**Hand-over after the visit to the car accessories chain**

They want a telescoping steering wheel lock: a bar that spans the inside of the wheel, hooks on the rim at both ends and blocks steering. Their buyers own older cars and want a theft deterrent that is visible and quick to fit. Volume is 100,000 a year.

**Wheels.** 360 to 390 mm outside diameter, with rims 28 to 38 mm thick, often leather, which must not be marked. Spokes sit anywhere, so the lock has to fit round them.

**Use**
- It must reach at least 230 mm past the outside of the rim, so that door or windscreen stops the wheel.
- It goes on without a key, with a pull of 40 N at most throughout its life, and is left no more than 8 mm loose.
- It must not slide open when carried by the handle, nor come apart in the hand without the key.
- It must hold 2 kN squeezing it lengthways, at any setting.
- The key releases it within half a turn, at 0.5 N m or less. Two keys per lock, and at least 400 different keys. A wire through the keyhole must not free it.

**Storage.** Closed, it fits in 560 x 120 x 50 mm, keys aside. Mass is 1.1 kg at most.

**Environment.** A parked car, -20 to 80 °C, with winter damp. The handle covering must stay put in the heat.

**Maker.** A general hardware manufacturer with presses, machining, moulding, die casting, welding, wire and tube forming, heat treatment and finishing. Its suppliers cover forgings, extrusions, sintered parts, rubber, springs and standard fasteners.

---

## What the wheel asks

The smallest opening is 360 - 2 x 38 = 284 mm, the largest 390 - 2 x 28 = 334 mm. The lock must catch throughout that range, and close further to go in.

A thief squeezes the lock lengthways with 2 kN, and may force the cylinder. I size that for 1 N m, twice the key's limit.

## One bar, two hooks, one long handle

A 16 x 1.5 mm tube, 411 mm long, is both handle and slideway. A J-hook is welded beside it; a 12 mm rod slides in its front and carries a fork. Both hooks open outward, so the rim pushes them together.

| Choice | Taken | Alternative, and why it loses |
|---|---|---|
| Handle | the tube, continued | A solid 12 mm rod has 113 mm² of steel against 68, so weighs 1.65 times as much, yet its bending modulus is 170 mm³ against 227 |
| Catch | ring teeth and a sprung pawl | A friction clamp at 0.15 needs 2000 / 0.15 = 13 kN of grip. Cross holes catch only at set angles |
| Pin layout | six stacks in three staggered rows | One row at 2.4 mm pitch puts the last stack 15 mm behind the face, beyond the 14.5 mm shell |

The seats stand 160 mm apart closed and 363 mm at the last locked position. At the outer stop, 82 mm of rod remains in the tube.

## Teeth that click one way

The grooves are 6 mm apart and 1.5 mm deep. Pulling the fork drives a cone over the pawl's tip and presses it down; pushing back brings a square face against its flat. Both faces are square to the load, so it can't cam the pawl out. The teeth run all round, so the fork swivels while locked.

The pawl is 7.8 mm across with a 2.3 mm tongue. The tooth bears on it about 1.3 mm above its root: 2000 x 1.3 / 6.0 mm³ = 430 MPa. The pawl then bears directly on the tube's wall, over 1.1 mm. Tilting raises that force to about 2.3 kN: 2300 / (7.8 x 1.1) = 270 MPa. The zinc housing takes only the tilt, about 320 N at the pawl's foot.

The last groove is 6 mm long and square at both ends, so the rod can't be pulled out without the key.

## The offset hook bends the bar

The J-hook's seat is 33 mm off the tube's axis; the fork's is on it. At full reach the line of force passes about 22 mm from the rod where it leaves the tube. That is 2000 x 22 = 44 N m on a 9 mm root: 44,000 / 72 mm³ = 610 MPa, plus 31 MPa of compression. This is the highest stress worked out here, so the rod has a tough core and 0.5 mm root fillets. The sum leaves out the notches, and the rod's bow under load, which lengthens the lever.

## From key to pawl

A flat blade on the core lies in a recess in the pawl. The recess is tall enough for the pawl to ratchet without moving the blade. A quarter turn stands the blade on edge and draws the pawl 2.4 mm. The crests need 1.5 mm, and the rod can drop another 0.5 mm in the tube, so at least 0.4 mm remains.

Five stacks with three depths give at most 243 codes. Six give 540 that use all three depths. The depths are 0.45 mm apart. A hardened disc behind the core closes the keyway, with 0.05 mm beside the blade's faces.

## Pieces and how they are made

At 100,000 a year, dies and moulds are justified; turning stays where fits matter.

| Pieces | Material | Process and what it asks |
|---|---|---|
| Tube, hook | Boron steel | Saw and drill; bend flat bar and mill a saddle. Weld, then harden together to 42 HRC and paint |
| Rod, fork | 16MnCr5; S355 | Turn teeth close to the collet; bend round bar. Weld, case harden, zinc plate and bake |
| Housing | zinc | Die cast with draft and cored bores; finish the fits |
| Body and fork coats | soft PVC | Mould over the steel, parted in the hooks' planes |
| Grip | TPE | Mould in two halves on a strippable core |
| Pawl | 16MnCr5 | Turn, mill, case harden |
| Plug | C10C steel | Cold head |
| Shell, core | brass C360 | Turn, drill chambers in a jig; broach the keyway |
| Blade, shield | C45 steel | Blank from strip, harden |
| Sleeve | phosphor bronze | Blank and wrap; closes the pin chambers |
| Key pins | brass C360 | Turn; length carries the code |
| Drivers | brass C260 | Head from wire |
| Pawl and pin springs | spring steel | Coil |
| Keys | 42CrMo4 | Mould from powder, sinter, mill notches, nickel plate |

Moulding the coat lets it thicken from 1.5 mm near the housing to 2.75 mm under the grip, and lap the housing as a collar. A dip would give a nearly even skin.

Bought: a DIN 6799 clip for a 7 mm groove, an ISO 8734 dowel 3 x 14 and an 18 mm split ring.

## Closing it for good

1. Weld hook to tube, harden, straighten and paint.
2. Slide on the housing, aligned by a drift through the pawl holes. Mould the coat and push on the grip.
3. Drop spring and pawl through the top hole.
4. Build the cylinder, with its blade, pins and sleeve. Insert it with the pawl held down, then drive the dowel into its blind hole.
5. Press in the plug, which closes the top hole and pins housing to tube.
6. Finish the rod, fork and coat as one slide. Insert it with the key turned.
7. Put both keys on the ring.

## Against the brief

| Target | Verdict |
|---|---|
| Openings of 284 to 334 mm | Met: 160 to 363 mm |
| Rims of 28 to 38 mm | Met as drawn, but bending and moulding tolerances must be set to keep the 0.5 mm to spare: the J-hook is 38.5 mm wide at its seat, about 39.7 at a bead and 42.5 at its mouth. With a 31.5 mm seat, rims above about 32 mm would rely on padding, and the thickest might not enter. The fork has 37.6 mm, but its prongs flare 13° each, so a 38 mm rim seats just 0.2 / sin 13° = 0.9 mm further out |
| Fits round spokes | To be tested on wheels with three and four spokes; the fork swivels 360° to help |
| 230 mm past rim | Met: 364 - 69 - 38 = 257 mm |
| No key, 40 N | To be tested. The pawl spring, of 0.6 mm wire, presses with about 8 N; the same coils in 0.65 mm would give 11 N, and a pull of about 50 N dry. The estimate is 7 to 22 N greased and 50 x 8 / 11 = 36 N dry. That is too near the limit to rest on an estimate, so the pull must be measured on dry, worn locks |
| 8 mm loose | Met along the bar: 6 mm. Missed across it: a hook that takes 38 mm rims leaves a 28 mm one about 10 mm. This stays open: J-hook and fork each need a soft insert for thin rims, not in the model yet, unless the buyer says that the limit holds only lengthways |
| Stays closed | Met when carried steadily: an 8 N spring on a 1.5 in 2.5 cone holds 4.8 N before friction; the slide weighs 3.5 N. A hard shake is to be tested with this spring |
| Stays together | Met for a steady pull, as the last groove's square end overlaps the pawl's flat by 1.5 - 0.7 = 0.8 mm; a sharp jerk is to be tested with this spring |
| 2 kN | To be tested, above all the welds, the rod's roots and the hook where its saddle is milled. Their stresses, with notches and bow, must be worked out first, and any section that would yield made thicker |
| Key effort and turn | Met: 90°; 15 N x 3.7 mm = 0.06 N m before friction, against 180° and 0.5 N m |
| 400 keys, two per lock | Met: 540 codes, two keys |
| Wire through keyhole | Met for reaching the pawl, by the disc's 0.05 mm gaps; picking the pins is to be tested |
| 560 x 120 x 50 mm | Met: 507 x 109 x 43 mm |
| 1.1 kg | Met: about 0.94 kg, though above my own aim of 820 g |
| Heat, cold, damp, rim marking | To be tested; there are no seals, only plating, paint, vinyl and grease. The grip's hold at 80 °C, by a 0.6 mm squeeze and a ridge, isn't shown; the coats need a plasticiser that doesn't stain leather |
| 100,000 a year | Processes chosen for it, but output isn't shown: cycle times are to be worked out, above all for filling 600,000 pin chambers |

The J-hook's width is my main compromise: a 31.5 mm seat would put the load 29.5 mm off the axis and bend the roots with 550 MPa, but shut out thick rims. Seating 38 mm costs 610 MPa there, and bends the hook itself 25.5 / 22 = 1.16 times as hard, so the 2 kN test must be run at full reach too.

design.py (build123d, millimetres) builds the pieces and their assembly, and ends with product, the parts list, where each made piece names the folder of its shop programs.

FILE: design.py
"""Telescoping steering wheel lock with a self-locking ratchet and a six-pin cross-key cylinder."""
from functools import cache
from math import atan2, degrees, hypot, radians, tan

from build123d import *

# The long pieces share the bar's frame: y runs toward the grip, and the pawl stands on the z axis.

RATED_LOAD = 2000  # newtons, from hook to fork

# Tube and J-hook
TUBE_D, TUBE_WALL, TUBE_FRONT, TUBE_REAR = 16, 1.5, -50, 361
MOUTH_CHAMFER = 0.3  # leads the rod's teeth in
HOOK_T, HOOK_H, HOOK_EDGE = 8, 14, 3.5  # round-edged flat bar
HOOK_X, HOOK_START, HOOK_WELDED, HOOK_R, HOOK_ANGLE, HOOK_FREE = 7.5, 151.5, 63, 25.5, 175, 46  # inside its coat the bend seats a 38 mm rim

COAT_D, COAT_REAR_D, COLLAR_COAT, COLLAR_FRONT, COLLAR_REAR = 19, 21.5, 1.2, 28, 42.5
HOOK_COAT_T, HOOK_COAT_H, HOOK_COAT_EDGE, TIP_COAT = 12.5, 17.5, 6, 2.5
HOOK_BLEND, FORK_BLEND = 3, 5
BEAD_Y, BEAD_L, BEAD_H = 108, 6, 0.6  # the swell over the hook's weld
FORK_COAT_D, NECK_D, FORK_COAT_Y = 14.4, 14.1, -97

# Grip
GRIP_Y, GRIP_L, GRIP_D, GRIP_END, GRIP_SQUEEZE, GRIP_TURN = 280, 84, 25, 3, 0.6, -10
RIDGE_AT, RIDGE_H, RIDGE_R = 18, 0.6, 2  # a ridge round the coat keeps the grip on in a hot car
PADS, PAD_RINGS, PAD_START, PAD_PITCH, PAD_L, PAD_H, PAD_GAP = 8, 3, 7, 24.5, 22, 0.8, 1.4
FLARE_L, RIM_L, RIM_R = 5, 4, 3  # the mouth flares to the pads' height, and a rim runs round the closed end

# Rod and fork
ROD_D = 12
ROD_TAIL = 192
GROOVES, FIRST_GROOVE, PITCH, ROOT_D, ROOT_L, ROOT_FILLET, CONE_L = 35, -8, 6, 9, 2.5, 0.5, 2.5  # ring teeth; the first holds the rod at home
STOP_L = 6  # the last groove is long, so that the pawl has time to drop in on a brisk pull
FORK_D, FORK_Y, FORK_R, FORK_SPREAD, PRONG_L, FORK_FLAT = 11, -130.5, 26, 13, 37, 1  # the steel under the coat
ROD_FRONT = FORK_Y + FORK_D / 2 - FORK_FLAT

# Housing
RIBS, VALLEY, BARREL_R, BARREL_RIB, BARREL_FRONT, BARREL_REAR = 8, 1.2, 10.3, 4.4, -41, 41
BOSS_Z, BOSS_R, BOSS_RIB, BOSS_FACE, BOSS_STEP, BOSS_BACK, STEP_H = -18, 12, 4.6, -24, -10, 8.5, 0.25
WEB_T, DRAFT = 14, 1
WEB = [(-9, 0), (-9, BOSS_Z), (6, -26.5), (27.5, -11), (27.5, 0)]  # y and z of its corners
WEB_POCKET_Y, WEB_POCKET_W, WEB_POCKET_L, BACK_POCKET_R, SPINE_W, CORE_DRAFT = 17, 8, 9, 8.5, 11.4, 2
BARREL_BORE = TUBE_D + 0.1  # slides on the tube, and the plug pins it there
PAWL_BORE, PAWL_FLOOR, POCKET_D, POCKET_FLOOR = 8, -25, 6.5, -27.6
CLIP_ROOM_D, CLIP_ROOM_END, SWING_R, STOP_PLAY, KEY_TURN, OVERTURN = 14.6, -5, 4.2, 0.15, 90, 2
PLUG_HEAD_D, PLUG_HEAD_H, PLUG_SEAT_D, PLUG_SEAT_Z = 9, 1.4, 9.1, 8.4
PLUG_D, PLUG_L = PAWL_BORE + 0.08, 1.7  # the knurled shank; the head stops it short of the tube's bore
DOWEL_D, DOWEL_L, DOWEL_LEAD, DOWEL_HOLE_D = 3, 14, 0.5, 2.97  # ISO 8734 pin, pressed in across the shell's underside
DOWEL_DEPTH, DOWEL_R, DOWEL_TIP, DOWEL_HOLE_END, DOWEL_SLOT = 10, 7, -6.1, -6.6, 3.1  # sunk in a blind hole, it can't be gripped or punched out

# Pawl and its spring
PAWL_D, PAWL_L, TONGUE_T, TONGUE_H, TONGUE_BEVEL, TONGUE_EDGE, TONGUE_ROOT = 7.8, 16.3, 2.3, 2.1, 0.7, 0.35, 0.5
PAWL_LEAD = 0.3  # a cone under the tongue leads the pawl from the housing's bore back into the tube's hole
PAWL_TOP, RECESS_TOP, RECESS_BOTTOM = -ROOT_D / 2, -11, -19.3
SPRING_D, SPRING_WIRE, SPRING_L = 6, 0.6, PAWL_TOP - PAWL_L - POCKET_FLOOR  # about 8 N with the pawl in a groove

# Cylinder: z is the depth behind its face
SEAT_D, HEAD_SEAT_D, CORE_HEAD_D, FIT = 17, 10, 9.8, 0.06
FACE_T, SHELL_D, SHELL_L, SHELL_BORE, CORE_HEAD_T, CORE_L = 1.5, 16.3, 14.5, 9, 1.2, 17.4
FACE_D, CORE_D = SEAT_D - FIT, SHELL_BORE - FIT
CLIP_GROOVE_D, CLIP_GROOVE_W, CLIP_D, CLIP_T = 7, 0.95, 14, 0.9  # DIN 6799 clip
END_PLAY = 0.05  # the core floats so far each way: less than the pins' play, so that they still rise while the key is pushed or pulled
HEAD_SEAT_L = CORE_HEAD_T + END_PLAY
CLIP_GROOVE_Z = SHELL_L + END_PLAY + CLIP_T - CLIP_GROOVE_W
KEYWAY, WING_SLOT, GUIDE_SLOT, PILOT_D = 5.1, 1.2, 1.6, 2
SLEEVE_T, SLEEVE_L, SLEEVE_GAP, SLEEVE_GRIP, LEAD_L, LEAD_H = 0.3, 11.5, 105, 0.1, 1.2, 0.3  # with the cone that spreads it
BLADE_W, BLADE_T, BLADE_L, TANG_W, TANG_L = 7.4, 1.2, 5.3, KEYWAY + 0.08, 4
SHIELD_D, SHIELD_T, SHIELD_SLOT = 10, 1, BLADE_T + 0.1  # shuts the keyway's inner end
CHAMBER_D, SHELL_CHAMBER_D, PIN_D, PIN_TIP_D, PIN_EDGE = 2, 2.05, 1.9, 0.5, 0.15  # turned key pins and headed drivers in drilled chambers
PIN_REST, PIN_TOP, STACK_L = 0.9, 4.35, 4.4  # the right key lifts every key pin's top to the rim of the core's chamber
PIN_SPRING_D, PIN_SPRING_WIRE, PIN_SPRING_L = 1.8, 0.15, SHELL_D / 2 - PIN_REST - STACK_L
DEEP, MIDDLE, SHALLOW = NOTCHES = 1.4, 1.85, 2.3  # from the key's axis to the floor of a notch
CODE = (MIDDLE, DEEP, SHALLOW, DEEP, SHALLOW, MIDDLE)  # each lock is pinned and cut to one of the 540 codes that use all three depths
FIRST_STACK, STACK_STEP = 3, 1.3
STACKS = [(90 * (k % 3), FIRST_STACK + k * STACK_STEP, notch) for k, notch in enumerate(CODE)]  # wing, depth and notch of each pin stack

# Keys and their ring
BIT_W, BIT_L, NOSE_D, WING_T, GUIDE_T = 5, 13, 1.4, 1.1, 1.5
RAMP, NOTCH_FLOOR, NOTCH_R = 30, 1.1, 1  # the key's point, the notches' flanks and the pins' cones all have this slope
SHANK_W, SHANK_L, HUB_D, HUB_L = 6, 10, 5.6, 5.5
BOW_D, BOW_T, BOW_Z, EYE_D, EYE_Z = 23.5, 1.6, -23.5, 5.5, -30.5
MARK_W, MARK_L = 3, 3  # a nick in the bow's rim tells which way the key goes in
RING_D, RING_WIRE = 18, 0.8

# Worked out
STROKE_IN, STROKE_OUT = FORK_COAT_Y - TUBE_FRONT, (FIRST_GROOVE + GROOVES - 1) * PITCH + STOP_L - ROOT_L
PAWL_LIFT = round(hypot(BLADE_W, BLADE_T) / 2 - (BOSS_Z - RECESS_BOTTOM), 2)
PIN_LIFT = BIT_W / 2 - PIN_REST
SLOPE = tan(radians(RAMP))
PIN_CONE, POINT_L = (PIN_D - PIN_TIP_D) / 2 * SLOPE, (BIT_W - NOSE_D) / 2 / SLOPE


def across(y):
    """The plane across the bar at y, looking toward the grip."""
    return Plane((0, y, 0), x_dir=(1, 0, 0), z_dir=(0, 1, 0))


def on_boss(x):
    """The plane across the boss at x, looking into the lock."""
    return Plane((x, 0, BOSS_Z), x_dir=(0, 1, 0), z_dir=(1, 0, 0))


def on_dowel(y):
    """The plane across the retaining pin at y, looking out of its hole."""
    return Plane((BOSS_FACE + DOWEL_DEPTH, y, BOSS_Z - DOWEL_R), x_dir=(1, 0, 0), z_dir=(0, 1, 0))


def ribbed(crest, rib):
    """A ring of round ribs with blended valleys."""
    with BuildSketch() as outline:
        Circle(crest - rib)
        with PolarLocations(crest - rib, RIBS):
            Circle(rib)
        fillet(outline.vertices().filter_by(lambda v: hypot(v.X, v.Y) < crest - 0.1), VALLEY)
    return outline.sketch


def cross(width, wing, guide):
    """The corners of key and keyway; the lower wing is thicker, so that the key enters one way only."""
    tip, w, g = width / 2, wing / 2, guide / 2
    side = [(g, -tip), (g, -w), (tip, -w), (tip, w), (w, w), (w, tip)]
    return side + [(-x, y) for x, y in reversed(side)]


def ridge(d):
    """A round ridge on a cylinder of that diameter."""
    return Torus(d / 2 + RIDGE_H - RIDGE_R, RIDGE_R, mode=Mode.PRIVATE)


def hook_path(extra=0):
    with BuildLine() as path:
        leg = Line((HOOK_X, HOOK_START + extra), (HOOK_X, HOOK_START - HOOK_WELDED))
        bend = JernArc(leg @ 1, leg % 1, HOOK_R, HOOK_ANGLE)
        PolarLine(bend @ 1, HOOK_FREE + extra, direction=bend % 1)
    return path.wire()


def fork_path(extra=0):
    with BuildLine() as path:
        bend = CenterArc((0, FORK_Y - FORK_R), FORK_R, FORK_SPREAD, 180 - 2 * FORK_SPREAD)
        PolarLine(bend @ 0, PRONG_L + extra, FORK_SPREAD - 90)
        PolarLine(bend @ 1, PRONG_L + extra, -FORK_SPREAD - 90)
    return path.wire()


def bent(path, thick, high=None, edge=None, end_radius=0):
    """A round bar, or a flat bar with round edges, along a level path."""
    with BuildPart() as bar:
        with BuildSketch(Plane(path @ 0, x_dir=(path % 0).cross(Vector(0, 0, 1)), z_dir=path % 0)):
            if high:
                RectangleRounded(thick, high, edge)
            else:
                Circle(thick / 2)
        sweep(path=path)
        if end_radius:
            ends = [bar.faces().sort_by_distance(path @ t)[0] for t in (0, 1)]
            fillet(ends[0].edges() + ends[1].edges(), end_radius)
    return bar.part


def make_tube():
    with BuildPart() as pipe:
        with BuildSketch(across(TUBE_FRONT)):
            Circle(TUBE_D / 2)
            Circle(TUBE_D / 2 - TUBE_WALL, mode=Mode.SUBTRACT)
        extrude(amount=TUBE_REAR - TUBE_FRONT)
        chamfer(pipe.edges().group_by(Axis.Y)[0].sort_by(SortBy.RADIUS)[0], MOUTH_CHAMFER)
        Cylinder(PAWL_BORE / 2, 2 * TUBE_D, mode=Mode.SUBTRACT)
    return pipe.part


@cache
def make_hook():
    with BuildPart() as hook:
        add(bent(hook_path(), HOOK_T, HOOK_H, HOOK_EDGE))
        with BuildSketch(across(0)):  # the saddle that sits on the tube
            Circle(TUBE_D / 2)
        extrude(amount=TUBE_REAR, mode=Mode.SUBTRACT)
    return hook.part


@cache
def housing_body():
    """The outside of the casting: ribbed barrel, ribbed boss and the web between them."""
    lean = tan(radians(DRAFT))
    with BuildPart() as body:
        with BuildSketch(across(BARREL_FRONT)):
            add(ribbed(BARREL_R, BARREL_RIB))
        extrude(amount=BARREL_REAR - BARREL_FRONT)
        fillet(body.edges().group_by(Axis.Y)[0], 0.9)
        for start, end, step in ((0, BOSS_BACK, 0), (0, BOSS_STEP, 0), (BOSS_STEP, BOSS_FACE, STEP_H)):
            with BuildPart() as boss:
                for x in (start, end):
                    with BuildSketch(on_boss(x)):
                        less = step + abs(x) * lean
                        add(ribbed(BOSS_R - less, BOSS_RIB - less))
                loft(ruled=True)
                if end != BOSS_STEP:
                    fillet(boss.faces().sort_by_distance((end, 0, BOSS_Z))[0].edges(), 0.8)
        with BuildSketch(Plane.YZ):
            Polygon(*WEB, align=None)
        extrude(amount=WEB_T / 2, both=True, taper=DRAFT)
    return body.part


def web_pocket():
    """Cores the web out from below."""
    with BuildPart() as pocket:
        with BuildSketch(Plane((0, WEB_POCKET_Y, -BARREL_R - 0.3), z_dir=(0, 0, -1), x_dir=(1, 0, 0))):
            RectangleRounded(WEB_POCKET_W, WEB_POCKET_L, 1.5)
        extrude(amount=3 * BOSS_R, taper=-CORE_DRAFT)
    return pocket.part


def back_pockets():
    """Core the boss out on both sides of the pawl bore."""
    with BuildPart() as pockets:
        with BuildSketch(on_boss(0.3)) as floor:
            Circle(BACK_POCKET_R)
            Rectangle(SPINE_W, 2 * BOSS_R, mode=Mode.SUBTRACT)
            fillet(floor.vertices(), 0.8)
        extrude(amount=BOSS_BACK, taper=-CORE_DRAFT)
    return pockets.part


def tail_room():
    """Room for clip and shield, and two open quadrants whose walls stop the blade at a quarter turn, and just past rest so that the key always comes out."""
    turned_wall, rest_wall = BLADE_T / 2 + 0.05, BLADE_T / 2 + STOP_PLAY
    with BuildPart() as room:
        with BuildSketch(on_boss(CLIP_ROOM_END)):
            with Locations(*[(way * (SWING_R - turned_wall) / 2, way * (SWING_R - rest_wall) / 2) for way in (1, -1)]):
                Rectangle(SWING_R + turned_wall, SWING_R + rest_wall)
            Circle(SWING_R, mode=Mode.INTERSECT)
        extrude(amount=-CLIP_ROOM_END)
        with BuildSketch(on_boss(CLIP_ROOM_END)):
            Circle(CLIP_ROOM_D / 2)
        extrude(amount=BOSS_FACE + SHELL_L - CLIP_ROOM_END, taper=-CORE_DRAFT)
    return room.part


@cache
def make_housing():
    with BuildPart() as housing:
        add(housing_body())
        add([web_pocket(), back_pockets()], mode=Mode.SUBTRACT)
        with BuildSketch(across(BARREL_FRONT)):
            Circle(BARREL_BORE / 2)
        extrude(amount=BARREL_REAR - BARREL_FRONT, mode=Mode.SUBTRACT)
        for d, floor in ((PLUG_SEAT_D, PLUG_SEAT_Z), (PAWL_BORE, PAWL_FLOOR), (POCKET_D, POCKET_FLOOR)):
            with BuildSketch(Plane.XY.offset(floor)):
                Circle(d / 2)
            extrude(amount=BARREL_R - floor, mode=Mode.SUBTRACT)
        with BuildSketch(on_boss(BOSS_FACE)):
            Circle(SEAT_D / 2)
        extrude(amount=SHELL_L, mode=Mode.SUBTRACT)
        add(tail_room(), mode=Mode.SUBTRACT)
        add(on_dowel(DOWEL_HOLE_END) * drilled(DOWEL_HOLE_D, 2 * BOSS_R), mode=Mode.SUBTRACT)
    return housing.part


@cache
def body_coat_outside():
    with BuildPart() as coat:
        with BuildSketch():
            Polygon((0, COLLAR_FRONT), (COAT_D / 2, COLLAR_FRONT), (COAT_D / 2, COLLAR_REAR), (COAT_REAR_D / 2, GRIP_Y),
                    (COAT_REAR_D / 2, TUBE_REAR), (0, TUBE_REAR), align=None)
        revolve(axis=Axis.Y)
        add(bent(hook_path(TIP_COAT), HOOK_COAT_T, HOOK_COAT_H, HOOK_COAT_EDGE, end_radius=3))
        fillet(coat.edges(Select.NEW), HOOK_BLEND)
        bead = Edge.make_line((HOOK_X, BEAD_Y + BEAD_L / 2), (HOOK_X, BEAD_Y - BEAD_L / 2))
        add(bent(bead, HOOK_COAT_T + 2 * BEAD_H, HOOK_COAT_H + 2 * BEAD_H, HOOK_COAT_EDGE + BEAD_H, end_radius=2.5))
        add(across(GRIP_Y + RIDGE_AT) * ridge(COAT_REAR_D))
        with BuildPart() as collar:
            with BuildSketch(across(COLLAR_FRONT)):
                add(ribbed(BARREL_R + COLLAR_COAT, BARREL_RIB + COLLAR_COAT))
            extrude(amount=COLLAR_REAR - COLLAR_FRONT)
            fillet(collar.edges().group_by(Axis.Y)[-1], 1)
    return coat.part


@cache
def make_body_coat():
    with BuildPart() as coat:
        add(body_coat_outside())
        with BuildSketch(across(BARREL_FRONT)):
            add(ribbed(BARREL_R, BARREL_RIB))
        extrude(amount=BARREL_REAR - BARREL_FRONT, mode=Mode.SUBTRACT)
        with BuildSketch(across(0)):
            Circle(TUBE_D / 2)
        extrude(amount=TUBE_REAR, mode=Mode.SUBTRACT)
        add(make_hook(), mode=Mode.SUBTRACT)
    return coat.part


def grip_bore(start=0):
    with BuildPart() as bore:
        with BuildSketch(Plane.XY.offset(start)):
            Circle((COAT_REAR_D - GRIP_SQUEEZE) / 2)
        extrude(amount=GRIP_L - GRIP_END - start)
        add(Pos(0, 0, RIDGE_AT) * ridge(COAT_REAR_D - GRIP_SQUEEZE))
    return bore.part


@cache
def make_grip():
    with BuildPart() as grip:
        r, raised = GRIP_D / 2, GRIP_D / 2 + PAD_H
        add(turned([(0, 0), (raised, 0), (r, FLARE_L), (r, GRIP_L - RIM_L), (raised, GRIP_L - RIM_L), (raised, GRIP_L), (0, GRIP_L)]))
        fillet(grip.edges().group_by(Axis.Z)[-1], RIM_R)
        with BuildSketch(*[Plane.XY.offset(PAD_START + k * PAD_PITCH) for k in range(PAD_RINGS)]):
            Circle(raised)
            with PolarLocations(GRIP_D / 2, PADS, start_angle=180 / PADS):
                Polygon((-0.2, -PAD_GAP / 2), (2, -PAD_GAP / 2 - 2), (2, PAD_GAP / 2 + 2), (-0.2, PAD_GAP / 2), align=None, mode=Mode.SUBTRACT)
        extrude(amount=PAD_L)
        add(grip_bore(), mode=Mode.SUBTRACT)
    return grip.part


def rod_outline():
    """Radius and y along the rod. Square faces look toward the grip; the last groove is square both ways, and keeps the locked rod in."""
    crest, root = ROD_D / 2, ROOT_D / 2
    points = [(crest, ROD_FRONT)]
    for k in range(GROOVES):
        y = (FIRST_GROOVE + k) * PITCH - ROOT_L / 2
        length, cone = (ROOT_L, CONE_L) if k < GROOVES - 1 else (STOP_L, 0)
        points += [(crest, y), (root, y), (root, y + length), (crest, y + length + cone)]
    return points + [(crest, ROD_TAIL - 2), (crest - 2, ROD_TAIL)]


@cache
def make_rod():
    with BuildPart() as rod:
        with BuildSketch() as section:
            Polygon((0, ROD_FRONT), *rod_outline(), (0, ROD_TAIL), align=None)
            fillet(section.vertices().filter_by_position(Axis.X, ROOT_D / 2 - 0.1, ROOT_D / 2 + 0.1), ROOT_FILLET)
        revolve(axis=Axis.Y)
    return rod.part


@cache
def make_fork():
    with BuildPart() as fork:
        add(bent(fork_path(), FORK_D))
        split(bisect_by=across(ROD_FRONT), keep=Keep.BOTTOM)  # the flat that the rod is welded to
    return fork.part


@cache
def fork_coat_outside():
    with BuildPart() as coat:
        add(bent(fork_path(TIP_COAT), FORK_COAT_D, end_radius=4))
        with BuildSketch(across(FORK_Y)):
            Circle(NECK_D / 2)
        extrude(amount=FORK_COAT_Y - FORK_Y)
        fillet(coat.edges(Select.NEW), FORK_BLEND)
    return coat.part


@cache
def make_fork_coat():
    with BuildPart() as coat:
        add(fork_coat_outside())
        add(make_fork(), mode=Mode.SUBTRACT)
        with BuildSketch(across(ROD_FRONT)):
            Circle(ROD_D / 2)
        extrude(amount=FORK_COAT_Y - ROD_FRONT, mode=Mode.SUBTRACT)
    return coat.part


def make_pawl():
    """Its tip is at z = 0."""
    r, half = PAWL_D / 2, TONGUE_T / 2
    with BuildPart() as pawl:
        add(turned([(0, -PAWL_L), (r, -PAWL_L), (r, -TONGUE_H - PAWL_LEAD), (r - PAWL_LEAD, -TONGUE_H), (r - PAWL_LEAD, 0), (0, 0)]))
        with BuildSketch(Plane.YZ) as flanks:
            Polygon((TONGUE_EDGE - half, 0), (-PAWL_D, 0), (-PAWL_D, -TONGUE_H), (-half, -TONGUE_H), (-half, -TONGUE_EDGE), align=None)
            Polygon((half - TONGUE_BEVEL, 0), (half, -TONGUE_BEVEL), (half, -TONGUE_H), (PAWL_D, -TONGUE_H), (PAWL_D, 0), align=None)
            fillet(flanks.vertices().group_by(Axis.Y)[0], TONGUE_ROOT)
        extrude(amount=PAWL_D, both=True, mode=Mode.SUBTRACT)
        with Locations((0, 0, RECESS_TOP - PAWL_TOP)):
            Box(PAWL_D, PAWL_D, RECESS_TOP - RECESS_BOTTOM, align=(Align.MAX, Align.CENTER, Align.MAX), mode=Mode.SUBTRACT)
    return pawl.part


def turned(outline):
    with BuildPart() as piece:
        with BuildSketch(Plane.XZ):
            Polygon(*outline, align=None)
        revolve(axis=Axis.Z)
    return piece.part


def spring(d, wire, length):
    return turned([(d / 2 - wire, 0), (d / 2, 0), (d / 2, length), (d / 2 - wire, length)])


def make_pawl_spring():
    return spring(SPRING_D, SPRING_WIRE, SPRING_L)


def plug_outline():
    """The underside of its head is at z = 0."""
    r, head = PLUG_D / 2, PLUG_HEAD_D / 2
    return [(0, -PLUG_L), (r - 0.2, -PLUG_L), (r, 0.3 - PLUG_L), (r, 0), (head, 0), (head, PLUG_HEAD_H - 0.3), (head - 0.3, PLUG_HEAD_H), (0, PLUG_HEAD_H)]


def make_plug():
    return turned(plug_outline())


def radial(angle, depth, r):
    """The plane at r from the cylinder's axis on that wing, looking outward."""
    return Plane(Rot(0, 0, angle) * Pos(r, 0, depth) * Rot(0, 90, 0))


def drilled(d, length):
    """A drilled hole, from where its point ends outward."""
    return turned([(0, -d / 2 / tan(radians(59))), (d / 2, 0), (d / 2, length), (0, length)])

def make_shell():
    with BuildPart() as shell:
        add(turned([(HEAD_SEAT_D / 2, 0), (FACE_D / 2 - 0.3, 0), (FACE_D / 2, 0.3), (FACE_D / 2, FACE_T), (SHELL_D / 2, FACE_T), (SHELL_D / 2, SHELL_L - LEAD_L),
                    (SHELL_D / 2 - LEAD_H, SHELL_L), (SHELL_BORE / 2, SHELL_L), (SHELL_BORE / 2, HEAD_SEAT_L), (HEAD_SEAT_D / 2, HEAD_SEAT_L)]))
        with Locations(*[radial(angle, depth, SHELL_D / 2) for angle, depth, _ in STACKS]):
            Hole(SHELL_CHAMBER_D / 2, SHELL_D / 2 - 2)
        with BuildSketch(radial(270, DOWEL_DEPTH, DOWEL_R - DOWEL_SLOT / 2)):  # the retaining pin's slot
            Rectangle(DOWEL_SLOT, SHELL_D)
        extrude(amount=DOWEL_SLOT, mode=Mode.SUBTRACT)
    return shell.part

def make_core():
    front, rear = CLIP_GROOVE_Z, CLIP_GROOVE_Z + CLIP_GROOVE_W
    with BuildPart() as core:
        add(turned([(0, 0), (CORE_HEAD_D / 2 - 0.2, 0), (CORE_HEAD_D / 2, 0.2), (CORE_HEAD_D / 2, CORE_HEAD_T), (CORE_D / 2, CORE_HEAD_T), (CORE_D / 2, front),
                    (CLIP_GROOVE_D / 2, front), (CLIP_GROOVE_D / 2, rear), (CORE_D / 2, rear), (CORE_D / 2, CORE_L), (0, CORE_L)]))
        with BuildSketch():
            Polygon(*cross(KEYWAY, WING_SLOT, GUIDE_SLOT), align=None)
            Circle(PILOT_D / 2)
        extrude(amount=CORE_L, mode=Mode.SUBTRACT)
        with Locations(*[radial(angle, depth, PIN_REST + PIN_CONE) for angle, depth, _ in STACKS]):
            add(drilled(CHAMBER_D, CORE_D / 2), mode=Mode.SUBTRACT)
    return core.part


def make_shield():
    """A hard disc on the blade's tang, clamped between its shoulders and the core: nothing gets from the keyway to the pawl."""
    with BuildPart() as shield:
        with BuildSketch():
            Circle(SHIELD_D / 2)
            SlotCenterToCenter(TANG_W, SHIELD_SLOT, mode=Mode.SUBTRACT)
        extrude(amount=SHIELD_T)
    return shield.part


def blade_outline():
    side = [(TANG_W / 2 - 0.3, -TANG_L), (TANG_W / 2, -TANG_L + 0.8), (TANG_W / 2, 0), (BLADE_W / 2, 0), (BLADE_W / 2, BLADE_L)]
    return side + [(-x, y) for x, y in reversed(side)]


def make_blade():
    with BuildPart() as blade:
        with BuildSketch():
            Polygon(*blade_outline(), align=None)
        extrude(amount=BLADE_T)
    return blade.part


def make_sleeve():
    """A split band that springs on over the chambers; the retaining pin passes through its gap."""
    with BuildPart() as sleeve:
        with BuildSketch(Plane.XZ):
            with Locations(((SHELL_D - SLEEVE_GRIP) / 2, 0)):
                Rectangle(SLEEVE_T, SLEEVE_L, align=Align.MIN)
        revolve(axis=Axis.Z, revolution_arc=360 - SLEEVE_GAP)
    return sleeve.part


def make_clip():
    with BuildPart() as clip:
        with BuildSketch():
            Circle(CLIP_D / 2)
            Circle(CLIP_GROOVE_D / 2, mode=Mode.SUBTRACT)
            Polygon((0, -2.9), (2.5, -2.9), (CLIP_D / 2, -4), (CLIP_D / 2, 4), (2.5, 2.9), (0, 2.9), align=None, mode=Mode.SUBTRACT)
        extrude(amount=CLIP_T)
    return clip.part


def key_pin_outline(notch):
    r, length = PIN_D / 2, PIN_TOP - notch
    return [(0, 0), (PIN_TIP_D / 2, 0), (r, PIN_CONE), (r, length - PIN_EDGE), (r - PIN_EDGE, length), (0, length)]


def make_short_key_pin():
    return turned(key_pin_outline(SHALLOW))


def make_middle_key_pin():
    return turned(key_pin_outline(MIDDLE))


def make_long_key_pin():
    return turned(key_pin_outline(DEEP))


def driver_outline(notch):
    """Each driver makes its stack up to the same length, and goes in either way up."""
    r, length = PIN_D / 2, STACK_L - (PIN_TOP - notch)
    return [(0, 0), (r - PIN_EDGE, 0), (r, PIN_EDGE), (r, length - PIN_EDGE), (r - PIN_EDGE, length), (0, length)]


def make_short_driver():
    return turned(driver_outline(DEEP))


def make_middle_driver():
    return turned(driver_outline(MIDDLE))


def make_long_driver():
    return turned(driver_outline(SHALLOW))


def make_pin_spring():
    return spring(PIN_SPRING_D, PIN_SPRING_WIRE, PIN_SPRING_L)


def make_retaining_pin():
    r = DOWEL_D / 2
    return turned([(0, 0), (r - DOWEL_LEAD * tan(radians(15)), 0), (r, DOWEL_LEAD), (r, DOWEL_L - 0.2), (r - 0.2, DOWEL_L), (0, DOWEL_L)])


@cache
def key_blank():
    """The shoulder that stops on the core is at z = 0."""
    with BuildPart() as key:
        with BuildSketch(Plane.XY.offset(-SHANK_L)):
            Polygon(*cross(SHANK_W, WING_T, GUIDE_T), align=None)
        extrude(amount=SHANK_L + BIT_L)
        add(turned([(0, -SHANK_L), (SHANK_W / 2, -SHANK_L), (SHANK_W / 2, 0), (BIT_W / 2, 0), (BIT_W / 2, BIT_L - POINT_L), (NOSE_D / 2, BIT_L), (0, BIT_L)]), mode=Mode.INTERSECT)
        add(turned([(0, -SHANK_L + 1), (1.5, -SHANK_L + 1), (HUB_D / 2, -SHANK_L), (HUB_D / 2, -SHANK_L - HUB_L + 1), (1.8, -SHANK_L - HUB_L), (0, -SHANK_L - HUB_L)]))
        with BuildSketch(Plane.XZ):
            with Locations((0, BOW_Z)):
                Circle(BOW_D / 2)
            with Locations((0, EYE_Z)):
                Circle(EYE_D / 2, mode=Mode.SUBTRACT)
            with Locations((BOW_D / 2, BOW_Z)):
                RectangleRounded(2 * MARK_L, MARK_W, 1, mode=Mode.SUBTRACT)
        extrude(amount=BOW_T / 2, both=True)
    return key.part


def make_key():
    with BuildPart() as key:
        add(key_blank())
        for angle, depth, notch in STACKS:
            half = NOTCH_FLOOR / 2 + (KEYWAY / 2 - notch) / SLOPE
            with BuildSketch(Plane.XZ.rotated((0, 0, angle))) as cut:
                Polygon((notch, depth + NOTCH_FLOOR / 2), (notch, depth - NOTCH_FLOOR / 2), (KEYWAY / 2, depth - half), (KEYWAY / 2, depth + half), align=None)
                fillet(cut.vertices().group_by(Axis.X)[0], NOTCH_R)
            extrude(amount=WING_SLOT / 2, both=True, mode=Mode.SUBTRACT)
    return key.part


def make_ring():
    with BuildPart() as ring:
        with BuildSketch(Plane.XZ):
            with Locations((RING_D / 2 - RING_WIRE / 2, -0.48 * RING_WIRE), (RING_D / 2 - RING_WIRE / 2, 0.48 * RING_WIRE)):
                Circle(RING_WIRE / 2)
        revolve(axis=Axis.Z)
    return ring.part


TILT = degrees(atan2(BOSS_R - BOSS_Z - GRIP_D / 2 - PAD_H, GRIP_Y + GRIP_L - RIM_R))
BAR = Pos(0, 0, BOSS_R - BOSS_Z) * Rot(-TILT, 0, 0)
LOCK = BAR * on_boss(BOSS_FACE).location
KEY_1 = Pos(-79, 28, 3.35) * Rot(0, 0, -54) * Rot(94.5, 0, 0)
KEY_2 = Pos(-52, 16.5, SHANK_W / 2) * Rot(90, 0, 0)
RING = Pos(-47, 42, 6.85) * Rot(0, 0, -14) * Rot(-46, 0, 0)


def at(place, *point):
    return list((place * Pos(*point)).position)


def way(place, *direction):
    return list(Vector(at(place, *direction)) - place.position)


def stack(k, r):
    return LOCK * radial(*STACKS[k][:2], r).location


def cut_to(notch, r):
    """The places at r in the stacks whose notch has that depth."""
    return [stack(k, r) for k, depth in enumerate(CODE) if depth == notch]


if __name__ == "__main__":
    key, every = make_key(), range(len(STACKS))
    assembly = Compound(children=[
        BAR * make_tube(),  # Tube-1
        BAR * make_hook(),  # Hook-1
        BAR * make_housing(),  # Housing-1
        BAR * make_body_coat(),  # Body coat-1
        BAR * across(GRIP_Y).location * Rot(0, 0, GRIP_TURN) * make_grip(),  # Grip-1
        BAR * make_rod(),  # Rod-1
        BAR * make_fork(),  # Fork-1
        BAR * make_fork_coat(),  # Fork coat-1
        BAR * Pos(0, 0, PAWL_TOP) * make_pawl(),  # Pawl-1
        BAR * Pos(0, 0, POCKET_FLOOR) * make_pawl_spring(),  # Pawl spring-1
        BAR * Pos(0, 0, PLUG_SEAT_Z) * make_plug(),  # Plug-1
        LOCK * make_shell(),  # Shell-1
        LOCK * make_core(),  # Core-1
        LOCK * Pos(0, 0, CORE_L) * make_shield(),  # Shield-1
        LOCK * Pos(0, BLADE_T / 2, CORE_L + SHIELD_T) * Rot(90, 0, 0) * make_blade(),  # Blade-1
        LOCK * Pos(0, 0, SHELL_L + END_PLAY) * make_clip(),  # Clip-1
        LOCK * Pos(0, 0, FACE_T) * Rot(0, 0, 270 + SLEEVE_GAP / 2) * make_sleeve(),  # Sleeve-1
        *[place * make_long_key_pin() for place in cut_to(DEEP, PIN_REST)],  # Long key pin
        *[place * make_middle_key_pin() for place in cut_to(MIDDLE, PIN_REST)],  # Middle key pin
        *[place * make_short_key_pin() for place in cut_to(SHALLOW, PIN_REST)],  # Short key pin
        *[place * make_short_driver() for place in cut_to(DEEP, PIN_REST + PIN_TOP - DEEP)],  # Short driver
        *[place * make_middle_driver() for place in cut_to(MIDDLE, PIN_REST + PIN_TOP - MIDDLE)],  # Middle driver
        *[place * make_long_driver() for place in cut_to(SHALLOW, PIN_REST + PIN_TOP - SHALLOW)],  # Long driver
        *[stack(k, PIN_REST + STACK_L) * make_pin_spring() for k in every],  # Pin spring
        BAR * on_dowel(DOWEL_TIP).location * make_retaining_pin(),  # Retaining pin-1
        KEY_1 * key,  # Key-1
        KEY_2 * key,  # Key-2
        RING * make_ring(),  # Ring-1
    ])

    def made(folder, material, finish):
        return {"folder": folder, "material": material, "finish": finish}

    def put(copy, side, travel):
        return {"put": [copy], "from": side, "travel": travel}

    def copies_of(kind, lengths):
        return [f"{lengths[NOTCHES.index(notch)]} {kind}-{CODE[:k + 1].count(notch)}" for k, notch in enumerate(CODE)]

    pins, drivers = copies_of("key pin", ("Long", "Middle", "Short")), copies_of("driver", ("Short", "Middle", "Long"))
    springs = [f"Pin spring-{k + 1}" for k in every]
    lifts = [notch - PIN_REST for notch in CODE]
    key_in = {f"key pin {k + 1}": lifts[k] for k in every}  # the key lifts each stack to the shear line
    unlocked = {**key_in, "key": KEY_TURN}
    key_range = [-OVERTURN, KEY_TURN]

    product = {
        "name": "Steering wheel lock",
        "yearly": 100000,
        "pieces": {
            "Tube": made("tube", "bolt steel 23MnB4", "black paint"),
            "Hook": made("hook", "bolt steel 23MnB4", "black paint"),
            "Housing": made("housing", "zinc", "black paint"),
            "Body coat": made("body_coat", "PVC", "#f0202c plastic"),  # both coats are soft, plasticised PVC
            "Grip": made("grip", "TPE", "#262626 plastic"),
            "Rod": made("rod", "case-hardening steel 16MnCr5", "zinc steel"),
            "Fork": made("fork", "structural steel S355", "zinc steel"),
            "Fork coat": made("fork_coat", "PVC", "#f0202c plastic"),
            "Pawl": made("pawl", "case-hardening steel 16MnCr5", "blackened steel"),
            "Pawl spring": made("pawl_spring", "spring steel", "steel"),
            "Plug": made("plug", "cold-heading steel C10C", "black paint"),
            "Shell": made("shell", "brass C360", "brass"),
            "Core": made("core", "brass C360", "brass"),
            "Shield": made("shield", "steel C45", "blackened steel"),
            "Blade": made("blade", "steel C45", "blackened steel"),
            "Clip": {"bought": "DIN6799 7"},
            "Sleeve": {**made("sleeve", "phosphor bronze", "bronze"), "flexible": True},
            "Long key pin": made("long_key_pin", "brass C360", "brass"),
            "Middle key pin": made("middle_key_pin", "brass C360", "brass"),
            "Short key pin": made("short_key_pin", "brass C360", "brass"),
            "Short driver": made("short_driver", "brass C260", "brass"),
            "Middle driver": made("middle_driver", "brass C260", "brass"),
            "Long driver": made("long_driver", "brass C260", "brass"),
            "Pin spring": made("pin_spring", "spring steel", "steel"),
            "Retaining pin": {"bought": "hardened dowel pin 3 m6 x 14, steel, ISO 8734", "material": "hardened steel, 60 HRC", "finish": "ground steel", "grams": 0.8},
            "Key": made("key", "alloy steel 42CrMo4", "nickel"),
            "Ring": {"bought": "split key ring 18, wire 0.8", "material": "spring steel, nickel plated", "finish": "nickel", "grams": 0.5},
        },
        "bodies": {
            "frame": ["Tube-1"],
            "slide": ["Rod-1", "Fork-1", "Fork coat-1"],
            "pawl": ["Pawl-1"],
            "core": ["Core-1", "Shield-1", "Blade-1", "Clip-1"],
            **{f"key pin {k + 1}": [pins[k]] for k in every},
            **{f"driver {k + 1}": [drivers[k]] for k in every},
        },
        "joins": [
            ["Hook-1", "Tube-1", "weld"],  # a MIG bead along each edge of the saddle, with preheat; the beads are not drawn
            ["Body coat-1", "Tube-1", "overmould"],
            ["Body coat-1", "Hook-1", "overmould"],
            ["Body coat-1", "Housing-1", "overmould"],
            ["Grip-1", "Body coat-1", "press"],  # stretched on, over the ridge
            ["Fork-1", "Rod-1", "weld"],  # a MIG bead all round; the bead is not drawn
            ["Fork coat-1", "Fork-1", "overmould"],
            ["Fork coat-1", "Rod-1", "overmould"],
            ["Plug-1", "Housing-1", "press"],  # it also pins the housing to the tube
            ["Plug-1", "Tube-1", "press"],
            ["Retaining pin-1", "Housing-1", "press"],
            ["Sleeve-1", "Shell-1", "clamp"],
            ["Blade-1", "Core-1", "press"],
            ["Key-1", "Ring-1", "linked"],
            ["Key-2", "Ring-1", "linked"],
        ],
        "joints": [
            # The rod ratchets out and swivels without end with no key; only to go in or come right out it needs the key
            {"name": "rod", "type": "turn-slide", "on": "frame", "moves": "slide", "at": at(BAR, 0, 0, 0), "axis": way(BAR, 0, -1, 0),
             "range": {"slide": [STROKE_IN, STROKE_OUT], "turn": [-180, 180]}, "after": unlocked,
             "holds_by": ["Pawl-1", "Rod-1"], "comes_out": True, "lifted": True},
            # With the rod out of the tube the pawl rises 0.7 further, until it meets the blade
            {"name": "pawl", "type": "slide", "on": "frame", "moves": "pawl", "at": at(BAR, 0, 0, PAWL_TOP), "axis": way(BAR, 0, 0, -1), "range": [0, PAWL_LIFT]},
            # The hand turns the key from stop to stop; the pawl's pressure on the blade's edge keeps it open, and at rest the drivers hold the core
            {"name": "key", "type": "hinge", "on": "frame", "moves": "core", "at": at(LOCK, 0, 0, 0), "axis": way(LOCK, 0, 0, 1), "range": key_range,
             "after": key_in, "holds_by": ["Blade-1", "Pawl-1"]},
            *[{"name": f"key pin {k + 1}", "type": "slide", "on": "core", "moves": f"key pin {k + 1}", "at": at(stack(k, PIN_REST), 0, 0, 0),
               "axis": way(stack(k, 0), 0, 0, 1), "range": [0, PIN_LIFT]} for k in every],
            *[{"name": f"driver {k + 1}", "type": "slide", "on": "frame", "moves": f"driver {k + 1}", "at": at(stack(k, SHELL_BORE / 2), 0, 0, 0),
               "axis": way(stack(k, 0), 0, 0, 1), "range": [0, PIN_LIFT]} for k in every],
        ],
        "stops": [{"joint": "key", "at": angle, "between": ["Blade-1", "Housing-1"]} for angle in key_range],
        "followers": [
            {"joint": "pawl", "between": ["Pawl-1", "Rod-1", "Blade-1"], "toward": -1},
            *[{"joint": f"driver {k + 1}", "between": [drivers[k], pins[k], "Core-1"], "toward": -1} for k in every],
        ],
        "springs": [
            {"copy": "Pawl spring-1", "from": ["frame", at(BAR, 0, 0, POCKET_FLOOR)], "to": ["pawl", at(BAR, 0, 0, PAWL_TOP - PAWL_L)]},
            *[{"copy": springs[k], "from": ["frame", at(stack(k, SHELL_D / 2), 0, 0, 0)],
               "to": [f"driver {k + 1}", at(stack(k, PIN_REST + STACK_L), 0, 0, 0)]} for k in every],
        ],
        "order": [
            # Both weldments are hardened and straightened before anything else goes on them
            {"put": ["Tube-1"]},
            put("Hook-1", way(BAR, 1, 0, 0), 30),
            put("Housing-1", way(BAR, 0, -1, 0), 100),  # a drift through the pawl's bore keeps it in line with the tube's holes until the coat is on
            put("Body coat-1", way(BAR, 0, 1, 0), 350),
            put("Grip-1", way(BAR, 0, 1, 0), 90),
            put("Pawl spring-1", way(BAR, 0, 0, 1), 45),
            put("Pawl-1", way(BAR, 0, 0, 1), 40),
            {"group": "cylinder", "steps": [
                {"put": ["Core-1"]},
                put("Shell-1", way(LOCK, 0, 0, 1), 30),
                put("Clip-1", way(LOCK, -1, 0, 0), 15),
                put("Shield-1", way(LOCK, 0, 0, 1), 10),
                put("Blade-1", way(LOCK, 0, 0, 1), 10),
                # The sleeve is started on the shell's cone and follows the loading: from the rear, each chamber is filled upright just ahead of it,
                # and a punch holds that spring flush while the sleeve moves on over it.
                *[put(copies[k], way(stack(k, 0), 0, 0, 1), 12) for k in reversed(every) for copies in (pins, drivers, springs)],
                put("Sleeve-1", way(LOCK, 0, 0, 1), 25),
            ]},
            put("@cylinder", way(LOCK, 0, 0, -1), 30),  # a punch through the plug's hole holds the pawl down meanwhile
            put("Retaining pin-1", way(BAR, 0, 1, 0), 20),
            put("Plug-1", way(BAR, 0, 0, 1), 10),
            {"group": "slide", "steps": [{"put": ["Rod-1"]}, put("Fork-1", way(BAR, 0, -1, 0), 20), put("Fork coat-1", way(BAR, 0, -1, 0), 100)]},
            {**put("@slide", way(BAR, 0, -1, 0), 250), "aside": {"Pawl-1": way(BAR, 0, 0, -PAWL_LIFT)}},  # the key holds the pawl down
            {"group": "keys", "steps": [{"put": ["Key-2"]}, put("Key-1", [0, 0, 1], 20), {"put": ["Ring-1"], "in_place": "threaded"}]},
            put("@keys", [0, 0, 1], 30),
        ],
        "show": [
            {"move": {"rod.slide": STROKE_OUT}, "seconds": 2},
            {"move": {"rod.turn": 90}, "seconds": 0.7},
            {"move": {"rod.turn": 0}, "seconds": 0.5},
            {"move": key_in, "seconds": 0.3},
            {"move": {"key": KEY_TURN}, "seconds": 0.6},
            {"move": {"rod.slide": 0}, "seconds": 1.3},
            {"move": {"key": 0}, "seconds": 0.4},
            {"move": dict.fromkeys(key_in, 0), "seconds": 0.2},
        ],
        "stands": False,
        "spec": {
            "size": [None, 555, None],
            "grams": 820,
            "loads": [{"on": "Rod-1", "newtons": RATED_LOAD, "way": way(BAR, 0, 1, 0), "at": at(BAR, 0, ROD_FRONT, 0)},
                      {"on": "Hook-1", "newtons": RATED_LOAD, "way": way(BAR, 0, -1, 0), "at": at(BAR, HOOK_X + HOOK_R, HOOK_START - HOOK_WELDED - HOOK_R, 0)},
                      {"joint": "key", "newton_metres": 1}],
            "work": [{"drive": "key", "by": "finger", "out": "pawl", "travel": PAWL_LIFT, "newtons": 8}],
        },
        "beside": ["Key-1", "Key-2", "Ring-1"],
    }
